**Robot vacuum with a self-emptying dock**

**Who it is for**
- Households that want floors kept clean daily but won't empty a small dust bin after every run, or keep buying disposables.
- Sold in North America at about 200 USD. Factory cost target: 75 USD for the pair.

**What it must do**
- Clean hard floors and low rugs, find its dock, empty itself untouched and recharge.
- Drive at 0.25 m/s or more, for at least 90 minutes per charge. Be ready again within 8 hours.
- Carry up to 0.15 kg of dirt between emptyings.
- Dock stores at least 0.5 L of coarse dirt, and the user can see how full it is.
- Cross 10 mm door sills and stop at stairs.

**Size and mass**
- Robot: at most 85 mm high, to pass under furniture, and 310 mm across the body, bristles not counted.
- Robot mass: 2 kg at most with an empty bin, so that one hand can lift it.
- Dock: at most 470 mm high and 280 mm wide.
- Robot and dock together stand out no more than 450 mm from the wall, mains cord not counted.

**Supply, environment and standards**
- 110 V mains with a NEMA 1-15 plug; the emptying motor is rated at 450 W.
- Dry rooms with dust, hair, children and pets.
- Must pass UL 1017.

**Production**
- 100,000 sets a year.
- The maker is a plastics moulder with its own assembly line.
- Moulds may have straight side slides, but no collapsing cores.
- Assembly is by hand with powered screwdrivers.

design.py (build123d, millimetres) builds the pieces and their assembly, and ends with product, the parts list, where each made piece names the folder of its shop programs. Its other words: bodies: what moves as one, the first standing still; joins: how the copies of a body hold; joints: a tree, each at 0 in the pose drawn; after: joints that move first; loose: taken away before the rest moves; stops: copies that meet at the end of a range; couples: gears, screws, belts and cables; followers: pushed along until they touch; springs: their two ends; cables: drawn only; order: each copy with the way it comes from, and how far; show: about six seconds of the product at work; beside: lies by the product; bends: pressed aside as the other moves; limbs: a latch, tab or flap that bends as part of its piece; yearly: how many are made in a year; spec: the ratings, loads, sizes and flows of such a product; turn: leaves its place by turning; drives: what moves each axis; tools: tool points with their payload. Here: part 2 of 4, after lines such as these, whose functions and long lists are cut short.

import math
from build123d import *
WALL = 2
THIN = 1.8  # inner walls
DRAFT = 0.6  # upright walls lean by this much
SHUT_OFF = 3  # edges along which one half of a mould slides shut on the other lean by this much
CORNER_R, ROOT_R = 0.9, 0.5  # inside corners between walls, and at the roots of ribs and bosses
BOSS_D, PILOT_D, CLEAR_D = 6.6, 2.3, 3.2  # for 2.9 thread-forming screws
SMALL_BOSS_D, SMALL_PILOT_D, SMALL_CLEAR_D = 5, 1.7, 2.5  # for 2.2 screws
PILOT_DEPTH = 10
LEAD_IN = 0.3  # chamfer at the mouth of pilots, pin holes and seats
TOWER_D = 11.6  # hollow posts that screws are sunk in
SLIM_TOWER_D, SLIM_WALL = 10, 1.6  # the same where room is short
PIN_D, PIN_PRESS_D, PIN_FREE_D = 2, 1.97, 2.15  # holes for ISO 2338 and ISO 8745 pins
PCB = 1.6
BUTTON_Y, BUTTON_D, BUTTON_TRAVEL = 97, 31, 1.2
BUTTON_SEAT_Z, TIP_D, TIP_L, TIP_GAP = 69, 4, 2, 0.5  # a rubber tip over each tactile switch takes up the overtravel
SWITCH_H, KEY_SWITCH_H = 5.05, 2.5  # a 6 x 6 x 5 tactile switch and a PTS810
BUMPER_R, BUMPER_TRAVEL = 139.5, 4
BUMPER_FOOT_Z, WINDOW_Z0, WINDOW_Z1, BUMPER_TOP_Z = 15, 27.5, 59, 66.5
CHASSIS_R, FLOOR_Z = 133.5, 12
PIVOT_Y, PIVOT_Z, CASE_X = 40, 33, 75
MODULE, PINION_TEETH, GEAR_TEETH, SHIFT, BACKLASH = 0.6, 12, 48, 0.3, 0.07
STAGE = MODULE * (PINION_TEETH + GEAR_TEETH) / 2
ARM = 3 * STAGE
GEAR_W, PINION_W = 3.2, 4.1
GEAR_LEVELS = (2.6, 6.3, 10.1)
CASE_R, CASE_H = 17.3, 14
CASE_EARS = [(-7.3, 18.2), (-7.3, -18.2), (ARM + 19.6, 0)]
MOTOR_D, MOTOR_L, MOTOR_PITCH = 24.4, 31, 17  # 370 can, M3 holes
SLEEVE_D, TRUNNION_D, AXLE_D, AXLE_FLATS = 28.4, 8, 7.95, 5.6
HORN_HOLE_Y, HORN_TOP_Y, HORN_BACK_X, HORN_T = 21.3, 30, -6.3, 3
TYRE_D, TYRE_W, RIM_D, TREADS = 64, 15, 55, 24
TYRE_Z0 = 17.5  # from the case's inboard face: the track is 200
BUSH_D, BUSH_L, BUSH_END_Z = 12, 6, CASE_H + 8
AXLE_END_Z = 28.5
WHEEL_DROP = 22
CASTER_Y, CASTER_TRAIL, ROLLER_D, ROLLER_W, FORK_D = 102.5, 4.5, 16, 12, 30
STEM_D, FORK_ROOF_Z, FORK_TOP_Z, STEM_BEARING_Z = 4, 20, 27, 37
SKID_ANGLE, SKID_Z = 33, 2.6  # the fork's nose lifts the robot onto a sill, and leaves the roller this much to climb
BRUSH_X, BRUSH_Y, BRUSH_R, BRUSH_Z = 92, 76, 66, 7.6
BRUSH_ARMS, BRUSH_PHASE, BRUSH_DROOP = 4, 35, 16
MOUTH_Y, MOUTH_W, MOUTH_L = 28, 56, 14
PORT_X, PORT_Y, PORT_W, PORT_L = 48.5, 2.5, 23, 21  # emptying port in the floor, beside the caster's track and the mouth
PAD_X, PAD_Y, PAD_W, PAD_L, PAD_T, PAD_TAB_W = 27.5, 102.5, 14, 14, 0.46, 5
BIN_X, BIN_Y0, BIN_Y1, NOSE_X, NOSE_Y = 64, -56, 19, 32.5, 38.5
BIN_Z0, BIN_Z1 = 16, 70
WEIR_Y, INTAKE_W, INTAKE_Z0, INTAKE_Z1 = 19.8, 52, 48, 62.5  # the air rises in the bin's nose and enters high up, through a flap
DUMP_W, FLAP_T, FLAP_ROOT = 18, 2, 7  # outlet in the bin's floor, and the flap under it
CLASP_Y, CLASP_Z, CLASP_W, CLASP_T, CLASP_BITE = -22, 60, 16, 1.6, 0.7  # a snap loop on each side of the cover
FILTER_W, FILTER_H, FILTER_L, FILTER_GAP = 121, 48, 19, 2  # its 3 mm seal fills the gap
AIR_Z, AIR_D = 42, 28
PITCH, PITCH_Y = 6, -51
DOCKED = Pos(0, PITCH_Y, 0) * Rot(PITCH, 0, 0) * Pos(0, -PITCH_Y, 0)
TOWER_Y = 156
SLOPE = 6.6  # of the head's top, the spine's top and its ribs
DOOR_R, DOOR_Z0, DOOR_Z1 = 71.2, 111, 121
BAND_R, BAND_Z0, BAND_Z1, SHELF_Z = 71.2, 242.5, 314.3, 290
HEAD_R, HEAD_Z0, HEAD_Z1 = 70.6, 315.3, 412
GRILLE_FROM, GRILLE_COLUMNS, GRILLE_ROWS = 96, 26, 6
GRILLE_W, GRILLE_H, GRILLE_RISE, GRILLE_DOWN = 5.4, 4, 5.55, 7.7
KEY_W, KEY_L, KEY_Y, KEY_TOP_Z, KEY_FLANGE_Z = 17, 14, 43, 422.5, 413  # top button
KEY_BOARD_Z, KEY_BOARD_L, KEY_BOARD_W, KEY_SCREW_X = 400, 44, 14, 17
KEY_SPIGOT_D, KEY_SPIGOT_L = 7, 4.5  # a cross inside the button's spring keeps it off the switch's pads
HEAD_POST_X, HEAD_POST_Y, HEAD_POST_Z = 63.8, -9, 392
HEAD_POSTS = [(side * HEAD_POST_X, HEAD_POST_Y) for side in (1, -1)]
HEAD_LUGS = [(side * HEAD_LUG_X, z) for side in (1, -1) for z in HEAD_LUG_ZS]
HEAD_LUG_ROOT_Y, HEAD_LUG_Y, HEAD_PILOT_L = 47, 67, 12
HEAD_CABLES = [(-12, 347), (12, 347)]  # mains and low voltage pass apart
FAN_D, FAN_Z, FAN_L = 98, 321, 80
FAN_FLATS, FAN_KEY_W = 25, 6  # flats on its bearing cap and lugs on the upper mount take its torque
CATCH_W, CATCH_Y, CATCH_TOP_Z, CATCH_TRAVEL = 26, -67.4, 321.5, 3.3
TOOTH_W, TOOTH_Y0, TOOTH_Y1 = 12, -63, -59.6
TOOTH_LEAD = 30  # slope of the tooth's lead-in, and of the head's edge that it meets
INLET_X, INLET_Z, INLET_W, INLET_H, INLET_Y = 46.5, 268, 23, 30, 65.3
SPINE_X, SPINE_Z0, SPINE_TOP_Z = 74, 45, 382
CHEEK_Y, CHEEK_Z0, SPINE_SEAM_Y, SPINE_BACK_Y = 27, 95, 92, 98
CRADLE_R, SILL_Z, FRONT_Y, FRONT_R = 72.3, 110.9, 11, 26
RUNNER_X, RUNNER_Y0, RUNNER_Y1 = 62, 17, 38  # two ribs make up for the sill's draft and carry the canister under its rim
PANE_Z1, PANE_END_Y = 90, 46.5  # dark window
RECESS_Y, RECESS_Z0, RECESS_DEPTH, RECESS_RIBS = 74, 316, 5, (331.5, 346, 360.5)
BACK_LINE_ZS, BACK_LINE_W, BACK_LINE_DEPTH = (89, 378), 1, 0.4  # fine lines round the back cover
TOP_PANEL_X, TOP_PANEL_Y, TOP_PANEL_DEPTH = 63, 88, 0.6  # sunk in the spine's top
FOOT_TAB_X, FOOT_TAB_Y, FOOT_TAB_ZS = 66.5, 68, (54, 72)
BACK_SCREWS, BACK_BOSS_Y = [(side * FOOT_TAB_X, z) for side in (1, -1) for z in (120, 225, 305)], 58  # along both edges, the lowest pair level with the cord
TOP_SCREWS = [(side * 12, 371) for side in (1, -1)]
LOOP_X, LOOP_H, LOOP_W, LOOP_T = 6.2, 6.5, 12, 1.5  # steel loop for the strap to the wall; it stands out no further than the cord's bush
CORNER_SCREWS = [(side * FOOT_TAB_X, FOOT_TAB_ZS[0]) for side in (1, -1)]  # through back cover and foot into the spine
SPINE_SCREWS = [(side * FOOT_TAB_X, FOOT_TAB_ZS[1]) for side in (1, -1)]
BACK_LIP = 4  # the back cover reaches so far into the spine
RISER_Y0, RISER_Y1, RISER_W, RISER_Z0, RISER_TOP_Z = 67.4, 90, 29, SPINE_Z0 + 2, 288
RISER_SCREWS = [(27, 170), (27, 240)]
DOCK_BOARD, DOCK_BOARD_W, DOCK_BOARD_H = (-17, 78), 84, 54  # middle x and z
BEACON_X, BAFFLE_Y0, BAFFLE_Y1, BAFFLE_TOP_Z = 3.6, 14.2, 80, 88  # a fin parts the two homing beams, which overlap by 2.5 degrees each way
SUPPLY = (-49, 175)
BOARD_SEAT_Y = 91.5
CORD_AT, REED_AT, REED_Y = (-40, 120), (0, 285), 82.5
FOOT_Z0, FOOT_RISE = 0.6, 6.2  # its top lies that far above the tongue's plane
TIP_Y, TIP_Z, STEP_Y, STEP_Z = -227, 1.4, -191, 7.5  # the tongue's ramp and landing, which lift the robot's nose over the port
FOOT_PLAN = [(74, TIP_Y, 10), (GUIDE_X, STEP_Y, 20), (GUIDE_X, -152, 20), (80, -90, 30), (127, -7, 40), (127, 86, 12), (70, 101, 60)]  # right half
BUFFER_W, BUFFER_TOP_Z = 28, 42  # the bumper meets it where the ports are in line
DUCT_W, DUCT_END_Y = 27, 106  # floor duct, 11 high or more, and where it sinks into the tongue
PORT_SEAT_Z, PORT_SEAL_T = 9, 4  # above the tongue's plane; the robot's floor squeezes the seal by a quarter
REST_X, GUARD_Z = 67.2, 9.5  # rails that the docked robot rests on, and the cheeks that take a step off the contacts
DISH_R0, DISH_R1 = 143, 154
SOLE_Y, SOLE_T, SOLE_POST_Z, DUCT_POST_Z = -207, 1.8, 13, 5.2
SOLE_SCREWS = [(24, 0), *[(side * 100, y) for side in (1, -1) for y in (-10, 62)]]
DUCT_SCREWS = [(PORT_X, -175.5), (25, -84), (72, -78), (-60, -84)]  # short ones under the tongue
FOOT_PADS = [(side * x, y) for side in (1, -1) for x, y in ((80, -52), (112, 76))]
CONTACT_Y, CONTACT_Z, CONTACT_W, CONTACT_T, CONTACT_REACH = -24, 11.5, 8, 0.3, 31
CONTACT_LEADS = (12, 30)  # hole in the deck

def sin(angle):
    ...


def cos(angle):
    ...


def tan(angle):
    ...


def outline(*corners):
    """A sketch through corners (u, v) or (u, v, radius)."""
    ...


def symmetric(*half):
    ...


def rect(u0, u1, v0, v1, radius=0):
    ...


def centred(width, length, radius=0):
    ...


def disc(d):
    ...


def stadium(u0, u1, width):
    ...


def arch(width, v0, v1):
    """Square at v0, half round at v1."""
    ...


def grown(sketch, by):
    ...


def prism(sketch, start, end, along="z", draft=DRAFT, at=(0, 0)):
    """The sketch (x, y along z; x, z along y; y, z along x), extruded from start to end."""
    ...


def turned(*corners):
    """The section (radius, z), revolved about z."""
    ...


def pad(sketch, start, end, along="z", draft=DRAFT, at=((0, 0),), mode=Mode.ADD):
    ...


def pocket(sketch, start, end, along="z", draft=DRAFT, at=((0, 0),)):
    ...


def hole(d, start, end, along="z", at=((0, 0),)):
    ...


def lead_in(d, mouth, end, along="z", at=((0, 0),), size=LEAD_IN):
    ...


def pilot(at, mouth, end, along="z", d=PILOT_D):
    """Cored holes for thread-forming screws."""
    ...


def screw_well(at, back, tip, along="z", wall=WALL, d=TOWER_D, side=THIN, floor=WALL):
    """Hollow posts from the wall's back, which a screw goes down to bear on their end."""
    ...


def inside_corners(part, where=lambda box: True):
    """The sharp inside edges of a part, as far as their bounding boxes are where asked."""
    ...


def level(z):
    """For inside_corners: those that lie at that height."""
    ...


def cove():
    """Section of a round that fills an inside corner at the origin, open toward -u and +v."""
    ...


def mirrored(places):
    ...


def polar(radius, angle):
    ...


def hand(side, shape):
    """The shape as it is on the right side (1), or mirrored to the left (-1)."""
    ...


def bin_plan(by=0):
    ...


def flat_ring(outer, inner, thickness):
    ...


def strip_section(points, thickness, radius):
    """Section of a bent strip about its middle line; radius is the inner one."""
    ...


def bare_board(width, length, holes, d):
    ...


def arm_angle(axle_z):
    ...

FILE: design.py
ARM_UP = arm_angle(TYRE_D / 2)
ARM_DOWN = arm_angle(TYRE_D / 2 - WHEEL_DROP)
ARM_DOCKED = math.degrees(math.asin(((DOCKED * Pos(0, PIVOT_Y, PIVOT_Z)).position.Z - TYRE_D / 2) / ARM)) - PITCH  # the tyre just reaches the floor


def gear_outline(teeth, shift, phase):
    """Involute teeth, 20 degrees, each flank as one arc; phase in pitches from a tooth on +x."""
    pitch_r = MODULE * teeth / 2
    base, root, tip = pitch_r * cos(20), pitch_r + MODULE * (shift - 1.25), pitch_r + MODULE * (shift + 1)
    involute = lambda r: math.sqrt(max((r / base) ** 2 - 1, 0)) - math.acos(min(base / r, 1))
    thickness = MODULE * (math.pi / 2 + 2 * shift * tan(20)) - BACKLASH
    half = lambda r: math.degrees(thickness / (2 * pitch_r) + involute(pitch_r) - involute(r))
    radii, edges = (root, (root + tip) / 2, tip), []
    for k in range(teeth):
        middle = (k + phase) * 360 / teeth
        up, down = [polar(r, middle - half(r)) for r in radii], [polar(r, middle + half(r)) for r in reversed(radii)]
        edges += [Edge.make_three_point_arc(*up), Edge.make_line(up[2], down[0]), Edge.make_three_point_arc(*down),
                  Edge.make_line(down[2], polar(root, middle + 360 / teeth - half(root)))]
    return Face(Wire(edges))


def make_pinion():
    with BuildPart() as pinion:
        pad(gear_outline(PINION_TEETH, SHIFT, 0), 0, PINION_W + 0.9, draft=0)
        hole(1.94, 0, PINION_W - 0.3)  # pressed on the motor's knurled 2 mm shaft until this meets its floor
        lead_in(1.94, 0, PINION_W)
    return pinion.part


def make_cluster_gear():
    with BuildPart() as gear:
        pad(gear_outline(GEAR_TEETH, -SHIFT, 0.5), 0, GEAR_W, draft=0)
        add(turned((4.8, GEAR_W), (4.9, 1.8), (11.4, 1.8), (11.5, GEAR_W)), mode=Mode.SUBTRACT)
        pad(gear_outline(PINION_TEETH, SHIFT, 0), GEAR_W, GEAR_W + PINION_W, draft=0)
        hole(PIN_D + 0.1, 0, GEAR_W + PINION_W)
        lead_in(PIN_D + 0.1, 0, GEAR_W)
    return gear.part


def axle_key(play=0):
    return (disc(AXLE_D - 0.3 + play) & centred(20, AXLE_FLATS + play)).face()


def make_output_gear():
    z0, shoulder = GEAR_LEVELS[2], CASE_H + 8.4
    with BuildPart() as gear:
        pad(gear_outline(GEAR_TEETH, -SHIFT, 0.5), z0, z0 + GEAR_W, draft=0)
        add(turned((5.4, z0 + GEAR_W), (5.3, z0 + 1.8), (11.4, z0 + 1.8), (11.5, z0 + GEAR_W)), mode=Mode.SUBTRACT)
        add(turned((0, 0), (2.1, 0), (2.38, 0.3), (2.4, WALL + 0.2), (2.7, WALL + 0.2), (2.8, z0), (0, z0)))  # stub in the case's floor
        pad(disc(AXLE_D), z0 + GEAR_W, shoulder)  # journal for an 8 mm bush
        pad(axle_key(), shoulder, AXLE_END_Z)
        pilot([(0, 0)], AXLE_END_Z, AXLE_END_Z - PILOT_DEPTH)
        pocket(disc(2.6), 0, AXLE_END_Z - PILOT_DEPTH - 1.5)
    return gear.part


def gear_case(side):
    """The left one has its horn toward +y."""
    rim = CASE_H
    with BuildPart() as case:
        pad(stadium(0, ARM, 2 * CASE_R), rim, 0)
        pad(disc(SMALL_BOSS_D + 0.4), rim, 4, at=CASE_EARS)
        pad(rect(HORN_BACK_X - 2.2, HORN_BACK_X, 20, HORN_TOP_Y), rim, 0)  # meets the lower stop and the drop switch
        pad(outline((-7, 14), (6, 14), (3.3, 17.5), (3.3, HORN_HOLE_Y + 3.6, 2.5), (-7, HORN_HOLE_Y + 3.6)), rim, rim - HORN_T, draft=0)
        pocket(stadium(0, ARM, 2 * CASE_R - 3.4), rim, WALL)
        hole(2.6, rim - HORN_T, rim, at=[(0, HORN_HOLE_Y)])  # for the spring's hook
        pilot(CASE_EARS, rim, 5.5, d=SMALL_PILOT_D)
        pad(disc(SLEEVE_D + 3), 0, -1.4, draft=0)
        pad(disc(SLEEVE_D), 0, -6)
        pocket(disc(MOTOR_D + 0.4), -6, 0)
        lead_in(MOTOR_D + 0.4, -6, 0, size=0.5)
        hole(9, 0, WALL)  # the pinion passes
        hole(CLEAR_D, 0, WALL, at=[(0, MOTOR_PITCH / 2), (0, -MOTOR_PITCH / 2)])
        for k in (1, 2):
            pad(disc(5), WALL, GEAR_LEVELS[k - 1] - 0.1, at=[(k * STAGE, 0)])
            hole(PIN_PRESS_D, rim, 1, at=[(k * STAGE, 0)])
            lead_in(PIN_PRESS_D, GEAR_LEVELS[k - 1] - 0.1, 0, at=[(k * STAGE, 0)])
        fillet(inside_corners(case.part, lambda box: level(WALL)(box) and box.size.X > CASE_R / 2), ROOT_R)
        hole(5, 0, WALL, at=[(ARM, 0)])
        lead_in(5, WALL, 0, at=[(ARM, 0)])
        if side > 0:
            mirror(about=Plane.XZ, mode=Mode.REPLACE)
    return case.part


def make_gear_case_right():
    return gear_case(1)


def make_gear_case_left():
    return gear_case(-1)


def make_gear_cover():
    face = CASE_H + WALL
    with BuildPart() as cover:
        pad(stadium(0, ARM, 2 * CASE_R), CASE_H, face, draft=0)
        pad(disc(SMALL_BOSS_D + 0.4), CASE_H, face, draft=0, at=CASE_EARS)
        hole(SMALL_CLEAR_D, CASE_H, face, at=CASE_EARS)
        for k in (1, 2):
            pad(disc(5), CASE_H, GEAR_LEVELS[k - 1] + GEAR_W + PINION_W + 0.15, at=[(k * STAGE, 0)])
            hole(PIN_D + 0.05, 0, face - 0.9, at=[(k * STAGE, 0)])
            lead_in(PIN_D + 0.05, GEAR_LEVELS[k - 1] + GEAR_W + PINION_W + 0.15, face, at=[(k * STAGE, 0)])
        pad(disc(TRUNNION_D + 3), face, face + 2.7, draft=0)
        pad(disc(TRUNNION_D), face, face + 6.4)
        pocket(disc(TRUNNION_D - 3.2), face + 6.4, face)
        pad(disc(16), face, BUSH_END_Z, at=[(ARM, 0)])
        pocket(disc(BUSH_D - 0.02), BUSH_END_Z, BUSH_END_Z - BUSH_L, at=[(ARM, 0)])  # seat of a sintered bush 8 x 12 x 6, 0.08 tight at its middle, on a shoulder
        lead_in(BUSH_D - 0.02, BUSH_END_Z, face, at=[(ARM, 0)], size=0.5)
        hole(9, CASE_H, face, at=[(ARM, 0)])
    return cover.part


def make_wheel_hub():
    z0, z1, r, web = TYRE_Z0, TYRE_Z0 + TYRE_W, RIM_D / 2, AXLE_END_Z
    with BuildPart() as hub:
        add(turned((r, z0), (r - 0.2, z1), (r - 2, z1), (r - 2.1, web + WALL), (0, web + WALL), (0, web), (r - 2.1, web), (r - 1.9, z0)))
        pad(disc(11.6), web, CASE_H + 8.4)
        add(turned((8.6, z0), (9.9, z0), (10.1, web), (8.4, web)))  # hair labyrinth over the bush's boss
        pocket(axle_key(0.1), CASE_H + 8.4, web)
        pocket(axle_key(0.1 + 2 * LEAD_IN), CASE_H + 8.4, CASE_H + 8.5 + LEAD_IN, draft=45)
        pocket(stadium(-2.4, 2.4, 2.4), web, web + 0.6)  # clears the gate on the axle's end, either way round
        hole(CLEAR_D, web, web + WALL)
        hole(9, web, web + WALL, at=[polar(17.8, 60 * k) for k in range(6)])
    return hub.part


def make_tyre():
    z0, z1, r = TYRE_Z0, TYRE_Z0 + TYRE_W, TYRE_D / 2
    middle = (z0 + z1) / 2
    with BuildPart() as tyre:
        add(turned((RIM_D / 2, z0), (r - 1, z0), (r - 0.1, z0 + 1), (r, middle), (r - 0.1, z1 - 1), (r - 1, z1), (RIM_D / 2 - 0.2, z1)))
        for edge, phase in ((z0, 0.25), (z1, 0.75)):  # two staggered rows of grooves
            groove = prism(rect(r - 1.6, r + 1, -1.2, 1.2), edge, middle)
            add([Rot(0, 0, (k + phase) * 360 / TREADS) * groove for k in range(TREADS)], mode=Mode.SUBTRACT)
    return tyre.part


# ---- Robot: caster and side brushes

def make_caster_fork():
    axle_z, roof, cheek, nose = ROLLER_D / 2, FORK_ROOF_Z, ROLLER_W / 2 + 0.3, FORK_D / 2 - 0.2
    heel = nose - (FLOOR_Z - SKID_Z) / tan(SKID_ANGLE)
    profile = prism(outline((-9.5, roof + 1), (-8, SKID_Z, 3), (heel, SKID_Z, 3), (nose, FLOOR_Z), (nose, roof + 1)), -12, 12, "x", 0) & prism(disc(FORK_D - 1), roof + 1, 0)
    with BuildPart() as fork:
        add(turned((FORK_D / 2, FLOOR_Z), (FORK_D / 2 - 0.15, roof + WALL, 2), (4, roof + WALL, CORNER_R), (3.9, FORK_TOP_Z), (0, FORK_TOP_Z), (0, roof), (FORK_D / 2 - 1.85, roof, CORNER_R), (FORK_D / 2 - 1.7, FLOOR_Z)))
        add([hand(side, profile & prism(rect(cheek - 0.15, cheek + 2.35, -20, 20), roof + 1, 0)) for side in (1, -1)])
        add(profile & prism(rect(-0.9, 0.9, axle_z - CASTER_TRAIL + 0.8, 20), roof + 1, 0))  # keel
        hole(PIN_PRESS_D, -10, 10, "x", [(-CASTER_TRAIL, axle_z)])
        lead_in(PIN_PRESS_D, cheek + 2.3, 0, "x", [(-CASTER_TRAIL, axle_z)], 0.4)
        hole(STEM_D - 0.06, roof, FORK_TOP_Z)
        lead_in(STEM_D - 0.06, roof, FORK_TOP_Z)
    return fork.part


def make_caster_roller():
    r, w = ROLLER_D / 2, ROLLER_W / 2
    with BuildPart() as roller:
        add(turned((PIN_FREE_D / 2, -w), (r - 0.6, -w, 0.8), (r, 0, 20), (r - 0.6, w, 0.8), (PIN_FREE_D / 2, w)))
        add([turned((2.9, k * w), (3.1, k), (5.4, k), (5.5, k * w)) for k in (1, -1)], mode=Mode.SUBTRACT)
    return roller.part


def make_caster_stem():
    r, groove = STEM_D / 2, STEM_BEARING_Z + 0.1
    with BuildPart() as stem:  # the groove takes a DIN 6799 3.2 clip
        add(turned((0, 18.6), (3.5, 18.6, 0.3), (3.5, FORK_ROOF_Z, 0.3), (r, FORK_ROOF_Z), (r, groove), (1.6, groove), (1.6, groove + 0.65), (r, groove + 0.65), (r, groove + 1.9), (r - 0.3, groove + 2.2), (0, groove + 2.2)))
    return stem.part


def brush_key(play=0):
    return (disc(5 + play) & centred(10, 4 + play)).face()


def make_brush_hub():
    with BuildPart() as hub:
        add(turned((0, 11.4), (10, 11.4), (10.1, BRUSH_Z), (10, 4.4), (8.2, 4.4), (8.1, 9.6), (4.3, 9.6), (4.2, 6.4), (0, 6.4)))
        with PolarLocations(0, BRUSH_ARMS):
            pad(disc(5.8), 8.6, 22, "x", 0, [(0, BRUSH_Z)])
            hole(2.92, 11.5, 22, "x", [(0, BRUSH_Z)])
        pocket(brush_key(0.1), 11.4, 7.8, draft=0)
        hole(2.8, 6, 8)
    return hub.part


def make_bristle_tuft():
    """Nylon bristles, set downward in a barbed root."""
    with BuildPart() as tuft:
        pad(disc(3), 11.5, 25, "x", 0, [(0, BRUSH_Z)])
        add([Pos(x, 0, BRUSH_Z) * Rot(0, 90, 0) * turned((1.5, 0), (1.2, 0), (1.5, -1.5), (2, -1.5), (2, 0)) for x in (14.5, 17, 19.5)], mode=Mode.SUBTRACT)
        knee_z = BRUSH_Z - 15 * tan(BRUSH_DROOP)
        for y, z, tip_z in ((-0.85, 0, 0.7), (0.85, 0, 0.7), (0, -0.8, 0.7), (0, 0.8, 2.8)):
            sections = ((24, y, BRUSH_Z + z, 0.5), (39, 1.9 * y, knee_z + 0.3 + 1.1 * z, 0.65), (BRUSH_R, 3.5 * y, tip_z, 0.95))
            add(Solid.make_loft([Wire.make_circle(r, Plane(place, z_dir=(1, 0, 0))) for *place, r in sections], ruled=True))
    return tuft.part


# ---- Robot: bin

def make_bin():
    floor, rib_y = BIN_Z0 + THIN, BIN_Y0 + THIN + FILTER_GAP + FILTER_L + 0.6
    with BuildPart() as box:
        pad(bin_plan(), BIN_Z1, BIN_Z0)
        pocket(bin_plan(-THIN), BIN_Z1, floor)
        fillet(inside_corners(box.part), CORNER_R)
        add(prism(rect(-40, 40, WEIR_Y - 0.3, WEIR_Y + THIN + 0.2), floor, BIN_Z1 - 4) & prism(bin_plan(-THIN / 2), BIN_Z1, BIN_Z0))
        pad(rect(-2.8, 2.8, rib_y, rib_y + THIN), floor, 54, at=mirrored([(BIN_X - 3.6, 0)]))  # the filter frame slides in behind these
        fillet(inside_corners(box.part, lambda span: span.min.Z < floor + 2), ROOT_R)
        pocket(rect(-INTAKE_W / 2, INTAKE_W / 2, WEIR_Y - 2, WEIR_Y + 4), BIN_Z1, INTAKE_Z0)
        pocket(rect(-MOUTH_W / 2, MOUTH_W / 2, WEIR_Y + THIN + 0.8, MOUTH_Y + MOUTH_L / 2, 1.6), BIN_Z0, floor, draft=0)
        pocket(centred(DUMP_W, DUMP_W, 2), BIN_Z0, floor, draft=0, at=[(PORT_X, PORT_Y - 1)])
        lug = prism(outline((BIN_X - 1, CLASP_Z), (BIN_X + CLASP_BITE + 0.15, CLASP_Z), (BIN_X + CLASP_BITE + 0.25, BIN_Z1), (BIN_X - 1, BIN_Z1)), -150, 150, "y", 0)
        add([hand(side, lug & prism(centred(200, CLASP_W - 7), BIN_Z1, CLASP_Z, at=(0, CLASP_Y))) for side in (1, -1)])  # the cover's loops snap under these
        hole(AIR_D, BIN_Y0 - 1, BIN_Y0 + 4, "y", [(0, AIR_Z)])
        pocket(outline((BIN_Y0, BIN_Z0), (BIN_Y0 + 2.1, BIN_Z0), (BIN_Y0, BIN_Z0 + 4.2)), -25, 25, "x", 0)  # leads it past the blower's seal
    return box.part


def clasp_windows():
    """In the cover's snap loops. They widen upward, since the mould shuts off in them"""
    return [hand(side, prism(rect(BIN_X, BIN_X + 5, -CLASP_W / 2 + 3, CLASP_W / 2 - 3), CLASP_Z - 0.1, BIN_Z1 + THIN, draft=-SHUT_OFF, at=(0, CLASP_Y))) for side in (1, -1)]


def make_bin_cover():
    under, grips, out = BIN_Z1, mirrored([(17, -14)]), BIN_X + 0.15
    with BuildPart() as cover:
        pad(bin_plan(), under, under + THIN, draft=0)
        pad(bin_plan(-THIN - 2.3), under, under - 3.2)  # carries the gasket, which seals on the bin's wall
        pocket(bin_plan(-THIN - 3.7), under - 3.2, under)
        pad(centred(21.6, 29.6, 7.8), under, under - 12, at=grips)  # finger pockets
        pocket(centred(18, 26, 6), under + THIN, under - 12 + THIN, at=grips)
        pad(rect(-INTAKE_W / 2 + 0.6, INTAKE_W / 2 - 0.6, WEIR_Y - 0.1, WEIR_Y + 1.4), under, INTAKE_Z1)  # the intake flap hangs on it
        fillet(inside_corners(cover.part), ROOT_R)
        loop = prism(rect(out - 0.1, out + CLASP_T, -CLASP_W / 2, CLASP_W / 2), under, CLASP_Z - 3.5) + prism(rect(BIN_X - 1, out + CLASP_T, -CLASP_W / 2, CLASP_W / 2), under, under + THIN, draft=0)
        loop -= prism(outline((BIN_X, CLASP_Z - 1.6), (BIN_X, CLASP_Z - 3.6), (BIN_X + 1.1, CLASP_Z - 3.6)), -20, 20, "y", 0)  # lead-in, and a grip for the fingernail
        add([hand(side, Pos(0, CLASP_Y) * loop) for side in (1, -1)])
        add(clasp_windows(), mode=Mode.SUBTRACT)
    return cover.part


def make_bin_gasket():
    return flat_ring(bin_plan(-THIN + 1), bin_plan(-THIN - 2.1), 3)


def make_port_flap():
    """Under the bin's outlet. The blower pulls it shut, a full bin sags it by under 1 mm, and 3 kPa from the tower bends it down."""
    with BuildPart() as flap:
        pad(rect(1 - PORT_W / 2, PORT_W / 2 - 1, 1 - PORT_L / 2 - FLAP_ROOT, PORT_L / 2 - 1, 2), 0, FLAP_T, draft=0)
    return flap.part


def make_intake_flap():
    """Hangs over the intake from its upper edge, y = 0. It opens inward at under 100 Pa."""
    with BuildPart() as flap:
        pad(rect(-INTAKE_W / 2 - 1.5, INTAKE_W / 2 + 1.5, INTAKE_Z0 - INTAKE_Z1 - 2, 4, 1), 0, 0.5, draft=0)
    return flap.part


def make_filter_frame():
    """Drawn along z from the dirty side's grid."""
    with BuildPart() as frame:
        pad(centred(FILTER_W, FILTER_H, 3), FILTER_L, 0)
        pocket(centred(FILTER_W - 3, FILTER_H - 3, 1.5), FILTER_L, 1.5)
        pocket(centred(26, FILTER_H - 9, 2), 0, 1.5, draft=0, at=[(28.5 * (k - 1.5), 0) for k in range(4)])
        pad(centred(2, 5), 0, -0.65, draft=0, at=mirrored([(FILTER_W / 2 - 1.5, 8.5)]))  # take up the draft of the bin's ribs
        pad(centred(3, 2), FILTER_L, 0, at=mirrored([(FILTER_W / 2 - 0.3, 8.5), (FILTER_W / 2 - 0.5, -8.5)]))  # centre it between the bin's walls
    return frame.part


def make_filter_seal():
    return flat_ring(centred(FILTER_W, FILTER_H, 3), centred(FILTER_W - 6.4, FILTER_H - 6.4, 1), 3)


def filter_layer(thickness):
    with BuildPart() as layer:
        pad(centred(FILTER_W - 3.4, FILTER_H - 3.4, 1.5), 0, thickness, draft=0)
    return layer.part


def make_filter_mesh():
    return filter_layer(0.5)


def make_filter_foam():
    return filter_layer(4)


# ---- Tower: foot and spine

def on_tongue(shape):
    """From the docked robot's frame into the tower's."""
    return Pos(0, -TOWER_Y, 0) * DOCKED * shape


def side_x(y):
    """The spine's sides spread toward the back cover by their draft."""
    return SPINE_X - (SPINE_SEAM_Y - y) * tan(DRAFT)


def column_plan(inset=0, back=SPINE_BACK_Y):
    return symmetric((side_x(FRONT_Y) - inset, FRONT_Y + inset, FRONT_R - inset), (side_x(back) - inset, back - inset, max(6 - inset, 0) * (back == SPINE_BACK_Y)))


def tongue_point(y, z):
    """A point of the docked robot's middle plane, as y and z of the tower."""
    return tuple(on_tongue(Pos(0, y, z)).position)[1:]


def duct_roof(inset, half):
    """The floor duct stands proud of the tongue until the slope has room for it; the port's seal lies on its highest part."""
    seat = PORT_SEAT_Z - inset
    top = outline((-45, -10), (-45, -1 - inset), (-24, seat), (20 + BUMPER_TRAVEL, seat), (DUCT_END_Y, -1 - inset), (DUCT_END_Y, -10))
    return on_tongue(prism(top, 20, 80, "x", 0)) & prism(rect(-half, half, -220, 0), 21 - inset, FOOT_Z0, draft=-DRAFT, at=(PORT_X, 0))


def foot_body(inset=0):
    """The foot as one solid; with an inset, the room inside it."""
    with BuildPart() as body:
        add(on_tongue(prism(centred(400, 700), -60, FOOT_RISE - inset, draft=0)))
        pad(column_plan(inset), SPINE_Z0, 10, draft=-DRAFT)
        fillet(body.edges().filter_by(lambda e: 20 < e.center().Z < 40 and abs(e.center().X) < SPINE_X + 1 and 0 < e.center().Y < 110 and abs(e.tangent_at(0.5).Z) < 0.5), 8 + inset)
        pocket(centred(400, 400), SPINE_Z0 - inset, 70, draft=0)
        add(on_tongue(turned((0, -inset), (DISH_R0, -inset), (DISH_R1 + 2, FOOT_RISE + 1 - inset), (0, 60))), mode=Mode.SUBTRACT)
        pad(outline((TIP_Y, -10), (TIP_Y, TIP_Z - inset), (STEP_Y, STEP_Z - inset), (-120, STEP_Z - inset), (-120, -10)), -100, 100, "x", 0)
        add(duct_roof(inset, DUCT_W / 2 + 2.3 - inset))
        nose_y, nose_z = tongue_point(BUMPER_R + BUMPER_TRAVEL, BUMPER_FOOT_Z)
        pad(rect(inset - BUFFER_W / 2, BUFFER_W / 2 - inset, nose_y + (BUFFER_TOP_Z - nose_z) * tan(DRAFT) + inset, FRONT_Y + 5), BUFFER_TOP_Z - inset, 12, draft=-DRAFT)
        add(prism(grown(symmetric(*FOOT_PLAN), -inset), FOOT_Z0, 60, draft=3), mode=Mode.INTERSECT)
        if not inset:
            fillet(body.edges().filter_by(lambda e: e.center().Z > 20 and abs(e.center().X) > 105 and abs(e.tangent_at(0.5).Z) < 0.5 and e.center().Y < 88), 3)
    return body.part


def duct_plan(by=0):
    """The floor duct runs straight from the port to the riser, and is open once the sole plate is off."""
    return rect(PORT_X - DUCT_W / 2 - by, PORT_X + DUCT_W / 2 + by, tongue_point(PORT_Y - PORT_L / 2, PORT_SEAT_Z)[0] - 0.8 - by, RISER_Y1 + 0.5 + by, 3 + by)


def dock_port():
    """Longer than the robot's, so that the bin's flap still swings in when the robot has run on against the buffer"""
    return rect(-PORT_W / 2, PORT_W / 2, -PORT_L / 2, PORT_L / 2 + BUMPER_TRAVEL, 2)


def tongue_rib(x, *corners):
    """An upright rib on the tongue, with its outline as y and z of the docked robot."""
    return on_tongue(prism(outline(*corners), x - 2, x + 2, "x", 0)) & prism(rect(x - 1.1, x + 1.1, -250, 50), 0, 30)

def make_foot():
    deck, sole_top, skin, room = SPINE_Z0 - WALL, FOOT_Z0 + SOLE_T, foot_body(WALL / 2), foot_body(WALL)
    with BuildPart() as foot:
        add(foot_body())
        add(room & prism(rect(-150, 150, SOLE_Y, 150), 0, 60, draft=0), mode=Mode.SUBTRACT)
        add(prism(duct_plan(2.4), SPINE_Z0, sole_top + 1) & skin)
        add(prism(duct_plan(), SPINE_Z0, sole_top, draft=-DRAFT) & (room + duct_roof(WALL, DUCT_W / 2 + 3)), mode=Mode.SUBTRACT)
        fillet(inside_corners(foot.part, lambda box: box.min.Z > sole_top and (box.max.Y < SPINE_SEAM_Y + 1 or box.min.Z < deck - 1)), ROOT_R)
        pad(Rot(0, 0, 90) * cove(), -SPINE_X + 8, SPINE_X - 8, "x", 0, [(FOOT_PLAN[-1][1] - WALL - (deck - WALL - FOOT_Z0) * tan(3), deck)])  # where the deck meets the back
        rest = ((-33, -1), (-33, 3), (-8, FLOOR_Z), (17, FLOOR_Z), (30, -1))
        cheek = ((PAD_Y - 22, -1), (PAD_Y - 7, GUARD_Z), (PAD_Y + 5, GUARD_Z), (PAD_Y + 12, -1))
        add([tongue_rib(side * REST_X, *rest) - room for side in (1, -1)] + [tongue_rib(side * PAD_X + k * (CONTACT_W / 2 + 1.6), *cheek) for side in (1, -1) for k in (1, -1)])
        fillet(inside_corners(foot.part, lambda box: box.min.Z > STEP_Z - 1 and box.max.Y < 0 and box.size.Y > 5 and not DUCT_W + 4 < box.center().X < REST_X - 2), ROOT_R)
        pocket(dock_port(), 21, 6, at=[(PORT_X, tongue_point(PORT_Y, PORT_SEAT_Z)[0])])
        for place in SOLE_SCREWS:
            add(prism(disc(BOSS_D + 0.3), SPINE_Z0, SOLE_POST_Z, at=place) & skin)
            pilot([place], SOLE_POST_Z, (place[1] + TOWER_Y - PITCH_Y) * tan(PITCH) + FOOT_RISE - WALL)
        add([prism(disc(BOSS_D + 0.3), 20, DUCT_POST_Z, at=place) & skin for place in DUCT_SCREWS])
        pilot(DUCT_SCREWS, DUCT_POST_Z, DUCT_POST_Z + 5.4)
        for place in mirrored([(PAD_X, CONTACT_Y)]):  # seats of the contacts
            add(prism(disc(BOSS_D), SPINE_Z0, CONTACT_Z + CONTACT_T / 2, at=place) & skin)
            pilot([place], CONTACT_Z + CONTACT_T / 2, CONTACT_Z + 6.7)
        pocket(centred(CONTACT_W + 1, 28), 30, 12, draft=0, at=mirrored([(PAD_X, CONTACT_Y - CONTACT_REACH)]))
        pocket(rect(PORT_X - DUCT_W / 2 + 0.2, INLET_X + RISER_W / 2 - 2.4, RISER_Y0 + 2, RISER_Y1 - 0.2, 3), deck, SPINE_Z0, draft=0)
        hole(7, deck, SPINE_Z0, at=[CONTACT_LEADS])
        pad(rect(-1.1, 1.1, BAFFLE_Y0 - 0.4, BAFFLE_Y1), SPINE_Z0, BAFFLE_TOP_Z)
        fillet(inside_corners(foot.part, level(SPINE_Z0)), ROOT_R)
        for side in (1, -1):  # tabs that the spine is screwed to
            add(hand(side, prism(rect(FOOT_TAB_X - 4.5, FOOT_TAB_X + 4.5, FOOT_TAB_Y, FOOT_TAB_Y + 3), SPINE_Z0, FOOT_TAB_ZS[1] + 5)))
        hole(CLEAR_D, FOOT_TAB_Y - 1, FOOT_TAB_Y + 4, "y", CORNER_SCREWS + SPINE_SCREWS)
    return foot.part


def make_sole_plate():
    top = FOOT_Z0 + SOLE_T
    with BuildPart() as sole:
        pad(grown(symmetric(*FOOT_PLAN), -WALL - 0.3), FOOT_Z0, top, draft=0)
        pocket(rect(-150, 150, TIP_Y, SOLE_Y + 0.3), 0, top, draft=0)
        screw_well(SOLE_SCREWS, FOOT_Z0, SOLE_POST_Z, wall=SOLE_T)
        screw_well(DUCT_SCREWS, FOOT_Z0, DUCT_POST_Z, wall=SOLE_T, d=SLIM_TOWER_D, side=SLIM_WALL, floor=THIN)
        pad(disc(14.4), top, 3 + SOLE_T, at=FOOT_PADS)
        pocket(disc(10.8), FOOT_Z0, 3, at=FOOT_PADS)
        pad(centred(CONTACT_W, 1.2), top, 8.5, at=mirrored([(PAD_X, CONTACT_Y - CONTACT_REACH + 7)]))  # stop a contact that something narrow pushes down between its cheeks
    return sole.part


def make_port_seal():
    """Soft foam with a flocked face. It stays tight with the robot 3 off to one side or 5 fore and aft"""
    return flat_ring(Pos(0, BUMPER_TRAVEL / 2) * centred(PORT_W + 8, PORT_L + BUMPER_TRAVEL + 12, 5), dock_port(), PORT_SEAL_T)


def make_duct_seal():
    return flat_ring(duct_plan(3.2), duct_plan(-0.2), 1.5)  # between the duct's walls and the sole plate


def contact_path():
    """Middle line of a charging contact (y, z) from its screw; as the robot's pad holds it down. The robot rides up its 32 degree flank."""
    crown = on_tongue(Pos(0, PAD_Y, FLOOR_Z - PAD_T)).position.Z + 0.1 - CONTACT_Z
    y = -CONTACT_REACH
    return [(4, 0), (-5, 0), (y + 6, 1), (y + 2, crown), (y - 1, crown), (y - 10.5, crown - 6), (y - 12, -1.5)]


def make_contact():
    with BuildPart() as contact:
        pad(strip_section(contact_path(), CONTACT_T, 1), -CONTACT_W / 2, CONTACT_W / 2, "x", 0)
        hole(CLEAR_D, -1, 1)
    return contact.part


def spine_top(y):
    return SPINE_TOP_Z - (SPINE_SEAM_Y - y) * tan(SLOPE)


def spine_body(inset=0):
    """The spine as one solid; with an inset, the room inside it, open to the back and below."""
    back, low = SPINE_SEAM_Y + 5 * bool(inset), SPINE_Z0 - 5 * bool(inset)
    front, sill = CHEEK_Y + inset, SILL_Z - inset
    with BuildPart() as body:
        pad(outline((front, CHEEK_Z0 + inset, 12 - inset), (front, spine_top(front) - inset, 16 - inset), (back, spine_top(back) - inset), (back, CHEEK_Z0 + inset - 1)), -80, 80, "x", 0)
        add(prism(symmetric((side_x(0) - inset, 0), (side_x(back) - inset, back)), 0, 400, draft=0), mode=Mode.INTERSECT)
        add(prism(column_plan(inset, back + inset), low, sill + 1, draft=0))
        above_sill = prism(outline((0, sill - 72 * tan(DRAFT)), (80, sill + 8 * tan(DRAFT)), (80, 400), (0, 400)), -80, 80, "x", 0)
        add((prism(disc(2 * (CRADLE_R + inset)), 0, 400, draft=0) + prism(rect(-80, 80, 0, front), 0, 400, draft=0)) & above_sill, mode=Mode.SUBTRACT)
    return body.part


def recess_outline(by=0):
    """The ribbed recess high in each side, as (y, z)."""
    front, rise = CHEEK_Y + 1.8 - by, (RECESS_Y - CHEEK_Y) * tan(SLOPE)
    return outline((front, RECESS_Z0 - by), (RECESS_Y + by, RECESS_Z0 + rise - by, 13 + by), (RECESS_Y + by, spine_top(RECESS_Y) - 1.8 + by), (front, spine_top(front) - 1.8 + by, 14.2 + by))


def on_side(shape):
    """x = 0 onto the spine's right side."""
    return Pos(side_x(0), 0, 0) * Rot(0, 0, -DRAFT) * shape


def pane_notch(end=PANE_END_Y):
    """Its top edge falls toward the back, since the mould shuts off along it"""
    return prism(outline((0, 30), (end, 30), (end, PANE_Z1 - (end - FRONT_Y) * tan(SHUT_OFF)), (0, PANE_Z1 + FRONT_Y * tan(SHUT_OFF))), -80, 80, "x", 0)


def make_spine():
    skin, seam = spine_body(WALL / 2), SPINE_SEAM_Y
    backing = on_side(prism(recess_outline(THIN), 0, -RECESS_DEPTH - THIN, "x", 0)) + prism(rect(50, 80, CHEEK_Y, CHEEK_Y + 9), RECESS_Z0 - THIN, 380, draft=0)
    recess = prism(recess_outline(), 1, -RECESS_DEPTH, "x")
    for z in RECESS_RIBS:
        recess -= prism(Rot(0, 0, SLOPE) * rect(-5, 60, -0.9, 0.9), -RECESS_DEPTH - 1, 2, "x", at=(CHEEK_Y, z))
    with BuildPart() as spine:
        add(spine_body())
        add(spine_body(WALL) - [hand(side, backing) for side in (1, -1)], mode=Mode.SUBTRACT)
        fillet(inside_corners(spine.part, lambda box: box.min.Z > RECESS_Z0 - WALL or max(-box.min.X, box.max.X) < SPINE_X - 3.5), ROOT_R)
        add([hand(side, prism(cove(), SILL_Z, RECESS_Z0 - 1, draft=0, at=(side_x(CHEEK_Y + WALL) - WALL, CHEEK_Y + WALL))) for side in (1, -1)])  # inside each cheek
        add([hand(side, on_side(recess)) for side in (1, -1)], mode=Mode.SUBTRACT)
        fillet(inside_corners(spine.part, lambda box: box.min.Z > RECESS_Z0 - 0.5 and abs(box.center().X) > SPINE_X - RECESS_DEPTH - 1), ROOT_R)
        add(pane_notch(), mode=Mode.SUBTRACT)
        sunk = prism(outline((0, spine_top(0) - TOP_PANEL_DEPTH), (seam, SPINE_TOP_Z - TOP_PANEL_DEPTH), (seam, 400), (0, 400)), -80, 80, "x", 0)
        add(sunk & prism(symmetric((TOP_PANEL_X + 1, 0), (TOP_PANEL_X, TOP_PANEL_Y, 8)), 360, 400, draft=0), mode=Mode.SUBTRACT)
        # Inside
        add(prism(outline((-13.8, SILL_Z - 0.5), (13.8, SILL_Z - 0.5), (13.8, 131.8, 4.8), (-13.8, 131.8, 4.8)), 60, 82.3, "y") & skin)  # pocket for the door's hinge
        pocket(outline((-12, SILL_Z + 1.3), (12, SILL_Z + 1.3), (12, 130, 3), (-12, 130, 3)), 60, 80.5, "y")
        pocket(centred(INLET_W + 6, INLET_H + 7, 3), 30, 70, "y", at=[(INLET_X, INLET_Z)])
        hole(11, 60, 80, "y", HEAD_CABLES)
        for place in HEAD_LUGS:
            add(prism(disc(TOWER_D + 0.2), HEAD_LUG_ROOT_Y, HEAD_LUG_Y + WALL, "y", at=place) & skin)
        pocket(disc(BOSS_D + 1.6), HEAD_LUG_ROOT_Y, HEAD_LUG_Y, "y", at=HEAD_LUGS)
        fillet(inside_corners(spine.part, lambda box: max(-box.min.X, box.max.X) < 30 and box.min.Y > 60), ROOT_R)  # round the pocket
        fillet(inside_corners(spine.part, lambda box: any(math.dist((box.center().X, box.center().Z), lug) + box.size.X / 2 < TOWER_D for lug in HEAD_LUGS)), ROOT_R)  # round the head's lugs
        hole(CLEAR_D, HEAD_LUG_Y, HEAD_LUG_Y + WALL, "y", HEAD_LUGS)
        add([hand(side, prism(rect(FOOT_TAB_X + 2, 73, -0.9, 0.9), 20, BACK_BOSS_Y, "y", at=(0, z)) & skin) for side in (1, -1) for x, z in BACK_SCREWS if x > 0])  # tie the bosses to the sides
        fillet(inside_corners(spine.part, lambda box: any(abs(box.center().Z - z) < 1 for _, z in BACK_SCREWS) and box.size.Y > 20 and abs(box.center().X) > FOOT_TAB_X), ROOT_R)
        for places, tip in ((BACK_SCREWS, BACK_BOSS_Y), (TOP_SCREWS, seam), (RISER_SCREWS, RISER_Y1 - WALL), (reed_screws(), REED_Y)):
            for x, z in places:
                root = math.sqrt((CRADLE_R + WALL) ** 2 - (abs(x) - 1.2) ** 2)
                add(prism(disc(BOSS_D + 0.2), root - 10, tip, "y", at=(x, z)) & skin)
                pilot([(x, z)], tip, root, "y")
        lugs = CORNER_SCREWS + SPINE_SCREWS
        pad(disc(BOSS_D), PANE_END_Y, FOOT_TAB_Y, "y", at=lugs)
        pad(rect(-2, 2, -1.2, 1.2), PANE_END_Y, FOOT_TAB_Y, "y", at=mirrored([(FOOT_TAB_X + 4.3, z) for z in FOOT_TAB_ZS]))
        pilot(lugs, FOOT_TAB_Y, PANE_END_Y + 1.5, "y")
        runner = prism(rect(-1.5, 1.5, SILL_Z - 2, DOOR_Z0 + 0.05), RUNNER_Y1, RUNNER_Y0, "y", at=(RUNNER_X, 0))
        ramp = prism(outline((RUNNER_Y0, SILL_Z - 0.7), (RUNNER_Y0 + 6, SILL_Z + 1), (RUNNER_Y1, SILL_Z + 1), (RUNNER_Y1, SILL_Z - 0.7)), 0, 80, "x", 0)
        add([hand(side, runner & ramp) for side in (1, -1)])
    return spine.part


def make_dock_window():
    with BuildPart() as window:
        pad(column_plan(0.1, 60), SPINE_Z0, PANE_Z1 + 1)
        pocket(column_plan(0.1 + WALL, 70), SPINE_Z0, PANE_Z1 + 1)
        add(pane_notch(), mode=Mode.INTERSECT)
    return window.part


def reed_screws():
    return [(REED_AT[0] + k * 7, REED_AT[1]) for k in (1, -1)]


def dock_board_screws():
    return [(DOCK_BOARD[0] + i * (DOCK_BOARD_W / 2 - 4.5), DOCK_BOARD[1] + k * (DOCK_BOARD_H / 2 - 4.5)) for i in (1, -1) for k in (1, -1)]


def supply_screws():
    return [(SUPPLY[0] + i * 16.5, SUPPLY[1] + k * 31.5) for i in (1, -1) for k in (1, -1)]


def make_back_cover():
    seam, back, inner = SPINE_SEAM_Y, SPINE_BACK_Y, SPINE_BACK_Y - WALL
    with BuildPart() as cover:
        pad(rect(-SPINE_X, SPINE_X, SPINE_Z0, SPINE_TOP_Z), seam, back, "y")
        fillet(cover.faces().sort_by(Axis.Y)[-1].edges().filter_by(Axis.Z), 5)
        room = prism(rect(-SPINE_X + WALL, SPINE_X - WALL, SPINE_Z0 + WALL, SPINE_TOP_Z - WALL), seam, inner, "y")
        add(room.fillet(3, room.faces().sort_by(Axis.Y)[-1].edges().filter_by(Axis.Z)), mode=Mode.SUBTRACT)
        line_foot = symmetric((SPINE_X - BACK_LINE_DEPTH, seam), (SPINE_X - BACK_LINE_DEPTH - 0.06, back - BACK_LINE_DEPTH, 5 - BACK_LINE_DEPTH))
        add([prism(centred(160, BACK_LINE_W), back + 1, seam, "y", 0, (0, z)) - prism(line_foot, 0, 400, draft=0) for z in BACK_LINE_ZS], mode=Mode.SUBTRACT)
        edge = SPINE_X - WALL
        lip = outline((edge - 1.5, inner + 0.5), (edge - 1.35, seam - BACK_LIP), (edge - 0.6, seam - BACK_LIP), (edge - 0.25, seam - BACK_LIP + 1), (edge - 0.2, seam), (edge + 0.4, seam), (edge + 0.3, inner - 1))
        add([hand(side, prism(lip, 0, 400, draft=0) & prism(rect(0, 80, SPINE_Z0 + 1, SPINE_TOP_Z - 4), back, 80, "y")) for side in (1, -1)])  # no probe finds a straight way through the seam
        pad(centred(2 * edge - 1.5, 1.4), inner + 0.5, seam + 0.2, "y", at=[(0, CORD_AT[1] + k * 10.5) for k in (1, -1)])  # lead a pull on the cord to the screws on both sides
        screw_well(TOP_SCREWS, back, seam, "y")
        screw_well(BACK_SCREWS, back, BACK_BOSS_Y, "y", d=SLIM_TOWER_D, side=SLIM_WALL)
        screw_well(CORNER_SCREWS, back, FOOT_TAB_Y + 2.9, "y", d=SLIM_TOWER_D, side=SLIM_WALL)
        seats = dock_board_screws() + supply_screws()
        pad(disc(SMALL_BOSS_D + 0.6), inner, BOARD_SEAT_Y, "y", at=seats)
        pilot(seats, BOARD_SEAT_Y, back - 1, "y", SMALL_PILOT_D)
        pocket((disc(12.7) & centred(20, 11.4)).face(), inner, back, "y", 0, [CORD_AT])  # strain relief bushing 12.7 x 11.4
        pocket(centred(24, 2.4, 1), inner, back, "y", 0, [(SUPPLY[0], SUPPLY[1] + 48 + 6 * k) for k in range(4)])  # vents over the supply
    return cover.part


def make_wall_loop():
    """Takes the strap to the wall. The back cover's top screws hold its feet"""
    x, z = TOP_SCREWS[0]
    low, high = SPINE_BACK_Y + LOOP_T / 2, SPINE_BACK_Y + LOOP_H - LOOP_T / 2
    half = [(x + 8, low), (LOOP_X, low), (LOOP_X, high)]
    with BuildPart() as loop:
        pad(strip_section([*half, *[(-u, v) for u, v in reversed(half)]], LOOP_T, LOOP_T), z - LOOP_W / 2, z + LOOP_W / 2, draft=0)
        fillet(loop.edges().filter_by(Axis.Y).filter_by(lambda e: abs(e.center().X) > x + 7), 3)
        hole(CLEAR_D, SPINE_BACK_Y, SPINE_BACK_Y + LOOP_T, "y", TOP_SCREWS)
    return loop.part


def riser_mouth():
    """The riser's foot widens inside toward the back, since the mould shuts off along it"""
    half = RISER_W / 2 - THIN + 1
    return prism(rect(-half, half, SPINE_Z0 - 5, RISER_Z0 + 2), RISER_Y1, RISER_Y0 + THIN, "y", SHUT_OFF, (INLET_X, 0))


def make_riser():
    """A channel, open to the back; its cover is welded on."""
    half = RISER_W / 2
    with BuildPart() as riser:
        pad(rect(-half, half, RISER_Z0, RISER_TOP_Z), RISER_Y1, RISER_Y0, "y", at=[(INLET_X, 0)])
        pad(stadium(0, 6, 7.4), RISER_Y1, RISER_Y1 - WALL, "y", 0, RISER_SCREWS)
        pocket(rect(-half + THIN, half - THIN, SPINE_Z0 - 5, RISER_TOP_Z - THIN), RISER_Y1, RISER_Y0 + THIN, "y", at=[(INLET_X, 0)])
        fillet(inside_corners(riser.part, lambda box: box.min.X > INLET_X - half + 1), CORNER_R)
        add(riser_mouth(), mode=Mode.SUBTRACT)
        pocket(centred(INLET_W, INLET_H, 2), RISER_Y0, RISER_Y0 + THIN, "y", 0, [(INLET_X, INLET_Z)])
        hole(CLEAR_D, RISER_Y1, RISER_Y1 - WALL, "y", RISER_SCREWS)
    return riser.part


def make_riser_cover():
    half = RISER_W / 2
    with BuildPart() as cover:
        pad(rect(-half, half, RISER_Z0, RISER_TOP_Z), RISER_Y1, RISER_Y1 + THIN, "y", 0, [(INLET_X, 0)])
        pad(rect(-0.6, 0.6, RISER_Z0 + 3, RISER_TOP_Z - THIN - 0.2), RISER_Y1, RISER_Y1 - 1.5, "y", 0, [(INLET_X + k * (half - THIN - 0.7), 0) for k in (1, -1)])  # locating lips
    return cover.part


def make_riser_seal():
    return flat_ring(centred(INLET_W + 6.2, INLET_H + 6.4, 4), centred(INLET_W, INLET_H, 2), 3)


def make_deck_seal():
    half = RISER_W / 2  # under the riser's foot
    return flat_ring(rect(-half - 0.8, half + 0.8, RISER_Y0 - 1.2, RISER_Y1 + THIN, 1), rect(-half + 2.4, half - 2.4, RISER_Y0 + 2, RISER_Y1 - 1.4, 1), 3)


def make_dock_board():
    return bare_board(DOCK_BOARD_W, DOCK_BOARD_H, [(x - DOCK_BOARD[0], z - DOCK_BOARD[1]) for x, z in dock_board_screws()], SMALL_CLEAR_D)


def make_key_board():
    return bare_board(KEY_BOARD_L, KEY_BOARD_W, mirrored([(KEY_SCREW_X, 0)]), SMALL_CLEAR_D)


# ---- Tower: head

HEAD_TOP = Pos(0, 0, HEAD_Z1) * Rot(SLOPE, 0, 0)  # the sloping top, z = 0 on it


def head_r(z):
    return HEAD_R + (z - HEAD_Z0) * tan(DRAFT)


def below_top(depth=0):
    return HEAD_TOP * prism(centred(200, 200), -depth, -150, draft=0)


def grille_core(angle):
    """The grille is cored in three fields; this is the direction of the one that holds the column at that angle from the front."""
    return 90 * round(angle / 90)


def grille_holes():
    holes = []
    for column in range(GRILLE_COLUMNS):
        angle = GRILLE_FROM + column * (360 - 2 * GRILLE_FROM) / (GRILLE_COLUMNS - 1)
        off, r = angle - grille_core(angle), head_r(400)
        for row in range(GRILLE_ROWS if abs(off) < 42 else 0):  # a blank column where two fields meet
            z = HEAD_Z1 - r * cos(angle) * tan(SLOPE) - GRILLE_DOWN - row * GRILLE_RISE
            holes.append(Rot(0, 0, grille_core(angle)) * prism(centred(GRILLE_W * cos(off), GRILLE_H), -r - 2, -r * cos(off) + 5.2, "y", 0, (r * sin(off), z)))
    return holes


def catch_notch(by=0):
    return symmetric((CATCH_W / 2 + 2.6 + by, HEAD_Z0 - 1), (CATCH_W / 2 - 1.4 + by, CATCH_TOP_Z + 1.6 + by, 1.2))


def make_head():
    floor, top = HEAD_Z0 + WALL, 425
    with BuildPart() as head:
        add(turned((0, HEAD_Z0), (HEAD_R, HEAD_Z0), (head_r(top), top), (head_r(top) - WALL, top), (HEAD_R - WALL, floor, CORNER_R), (0, floor)))
        add(below_top(), mode=Mode.INTERSECT)
        add(prism(catch_notch(THIN), -72, CATCH_Y + 4.2, "y", 0) & prism(disc(2 * HEAD_R - 1), floor - 1, 330, draft=0))
        pocket(catch_notch(), -75, CATCH_Y + 2.4, "y", 0)
        # Inside and behind
        pocket(rect(-TOOTH_W / 2 - 0.5, TOOTH_W / 2 + 0.5, TOOTH_Y0 - 0.2, TOOTH_Y1 + 0.6), HEAD_Z0, floor, draft=0)
        pocket(Rot(0, 0, -TOOTH_LEAD) * rect(-3, 1, -2, 0), -TOOTH_W / 2 - 0.5, TOOTH_W / 2 + 0.5, "x", 0, [(TOOTH_Y0 - 0.6, HEAD_Z0)])  # leads the catch's tooth in
        add(turned((FAN_D / 2 + 3, floor), (FAN_D / 2 + 3.1, floor + 9), (FAN_D / 2 + 4.4, floor + 9), (FAN_D / 2 + 4.5, floor)))  # seat of the lower mount
        fillet(inside_corners(head.part, lambda box: level(floor)(box) and box.size.Y > FAN_D), ROOT_R)
        for k in range(-3, 4):  # inlet, barred against fingers
            pocket(centred(5.5, 2 * math.sqrt(26 ** 2 - (7.5 * k) ** 2), 2), HEAD_Z0, floor, draft=0, at=[(7.5 * k, 0)])
        in_wall = turned((0, HEAD_Z0), (HEAD_R - 1, HEAD_Z0), (head_r(top) - 1, top), (0, top))
        well = prism(Rot(0, 0, -90) * arch(TOWER_D, 80, HEAD_POST_X - TOWER_D / 2), floor, HEAD_POST_Z, at=(0, HEAD_POST_Y))  # for the cap's screws
        ledge = prism(Rot(0, 0, 46.3) * rect(HEAD_R - WALL - 1.6, 80, -1.55, 1.55), floor, top) & below_top(WALL)  # under the cap's rear
        add([hand(side, shape & in_wall) for side in (1, -1) for shape in (well, ledge)])
        fillet(inside_corners(head.part, lambda box: box.min.Z < floor + 2 and box.min.Y > HEAD_POST_Y - TOWER_D), ROOT_R)
        bore = prism(Rot(0, 0, -90) * arch(TOWER_D - 2 * THIN, 80, HEAD_POST_X - TOWER_D / 2 + THIN), HEAD_Z0, HEAD_POST_Z - WALL, at=(0, HEAD_POST_Y))
        add([hand(side, bore & prism(disc(2 * HEAD_R - 2 * THIN), HEAD_Z0, top)) for side in (1, -1)], mode=Mode.SUBTRACT)
        fillet(inside_corners(head.part, lambda box: box.min.Z < floor - 1 and box.size.Z > 50), CORNER_R)
        hole(CLEAR_D, HEAD_POST_Z, HEAD_POST_Z - WALL, at=HEAD_POSTS)
        add([prism(disc(BOSS_D + 0.6), HEAD_LUG_ROOT_Y, HEAD_LUG_Y, "y", at=place) - prism(disc(2 * HEAD_R - 1), 0, top, draft=0) for place in HEAD_LUGS])
        pilot(HEAD_LUGS, HEAD_LUG_Y, HEAD_LUG_Y - HEAD_PILOT_L, "y")
        hole(9, 65, 75, "y", HEAD_CABLES)
        add(grille_holes(), mode=Mode.SUBTRACT)
    return head.part


def make_head_cap():
    r, skin = head_r(HEAD_Z1) - WALL - 0.25, below_top(WALL / 2)
    seat = FAN_Z + FAN_L + 3
    with BuildPart() as cap:
        add(HEAD_TOP * prism(centred(200, 200), 0, -WALL, draft=0) & prism(disc(2 * r), 425, 395))
        # Underneath
        add([(prism(disc(BOSS_D + 0.3), 425, HEAD_POST_Z, at=(x, y)) & skin) - prism(disc(PILOT_D), HEAD_POST_Z, HEAD_Z1 + y * tan(SLOPE) - 2.4, at=(x, y)) for x, y in HEAD_POSTS])
        add(turned((18, seat - 7), (19.4, seat - 7), (19.6, 420), (17.8, 420)) & skin)  # seat of the upper mount
        pocket(centred(44, FAN_KEY_W + 0.2), seat - 7, seat)  # for its lugs
        add([prism(Rot(0, 0, a) * rect(6, 18.5, -0.8, 0.8), 420, seat) & skin for a in range(30, 360, 60)])
        add(prism(centred(KEY_W + 4.2, KEY_L + 4.2, 3), 425, KEY_FLANGE_Z, at=(0, KEY_Y)) & skin)  # guide of the button
        pocket(centred(KEY_W + 0.7, KEY_L + 0.7, 1.4), 425, KEY_FLANGE_Z - 1, at=[(0, KEY_Y)])
        pocket(centred(KEY_W + 1.4, KEY_L + 1.4, 1.8), KEY_FLANGE_Z, KEY_FLANGE_Z + 0.6, draft=45, at=[(0, KEY_Y)])  # clears the root of its flange
        add([(prism(disc(SMALL_BOSS_D + 0.3), 425, KEY_BOARD_Z + PCB, at=place) & skin) - prism(disc(SMALL_PILOT_D), KEY_BOARD_Z + PCB, 414.5, at=place) for place in mirrored([(KEY_SCREW_X, KEY_Y)])])
        fillet(inside_corners(cap.part, lambda box: box.min.Z > seat + 3 and max(box.size.X, box.size.Y) > PILOT_D), ROOT_R)
    return cap.part


def make_top_button():
    low, board = KEY_FLANGE_Z - 1.5, KEY_BOARD_Z + PCB
    with BuildPart() as button:
        pad(centred(KEY_W + 0.2, KEY_L + 0.2, 1.2), KEY_FLANGE_Z, KEY_TOP_Z)
        fillet(button.faces().sort_by(Axis.Z)[-1].edges(), 0.6)
        pad(centred(KEY_W + 3.4, KEY_L + 3.4, 2), low, KEY_FLANGE_Z, draft=0)
        pocket(centred(KEY_W - 3, KEY_L - 3, CORNER_R), low, KEY_TOP_Z - THIN)
        pad(centred(KEY_W - 2, 1.4), KEY_TOP_Z - 1, low)  # seat of the spring
        pad(centred(1.4, KEY_L - 2), KEY_TOP_Z - 1, low)
        pad(disc(TIP_D + 0.3), KEY_TOP_Z - 1, board + KEY_SWITCH_H + TIP_GAP + TIP_L)
        fillet(inside_corners(button.part, lambda box: box.max.Z > low + 1), ROOT_R)
        pad(rect(-0.8, 0.8, -1.5, 1.5), low, board + BUTTON_TRAVEL, at=mirrored([(KEY_W / 2 + 0.6, 0)]))  # stops on the board
        for angle in (0, 90):
            pad(Rot(0, 0, angle) * centred(KEY_SPIGOT_D, 1.1), low, low - KEY_SPIGOT_L)
    return button.part


def make_lower_mount():
    r, z = FAN_D / 2, HEAD_Z0 + WALL
    with BuildPart() as mount:
        add(turned((30, z), (r + 3 - ROOT_R, z), (r + 3, z + ROOT_R), (r + 3, FAN_Z + 8), (r - 0.4, FAN_Z + 8), (r - 0.4, FAN_Z), (30, FAN_Z)))
    return mount.part


def make_upper_mount():
    z = FAN_Z + FAN_L
    with BuildPart() as mount:
        pad(disc(35.8), z - 7, z + 3.2, draft=0)
        pad(centred(43, FAN_KEY_W, 1), z - 7, z - 1, draft=0)
        pocket((disc(29.2) & centred(40, FAN_FLATS - 0.4)).face(), z - 7, z, draft=0)
        hole(12, z, z + 3.2)
    return mount.part


# ---- Tower: canister

def band_r(z):
    return BAND_R - (z - BAND_Z0) * tan(DRAFT)
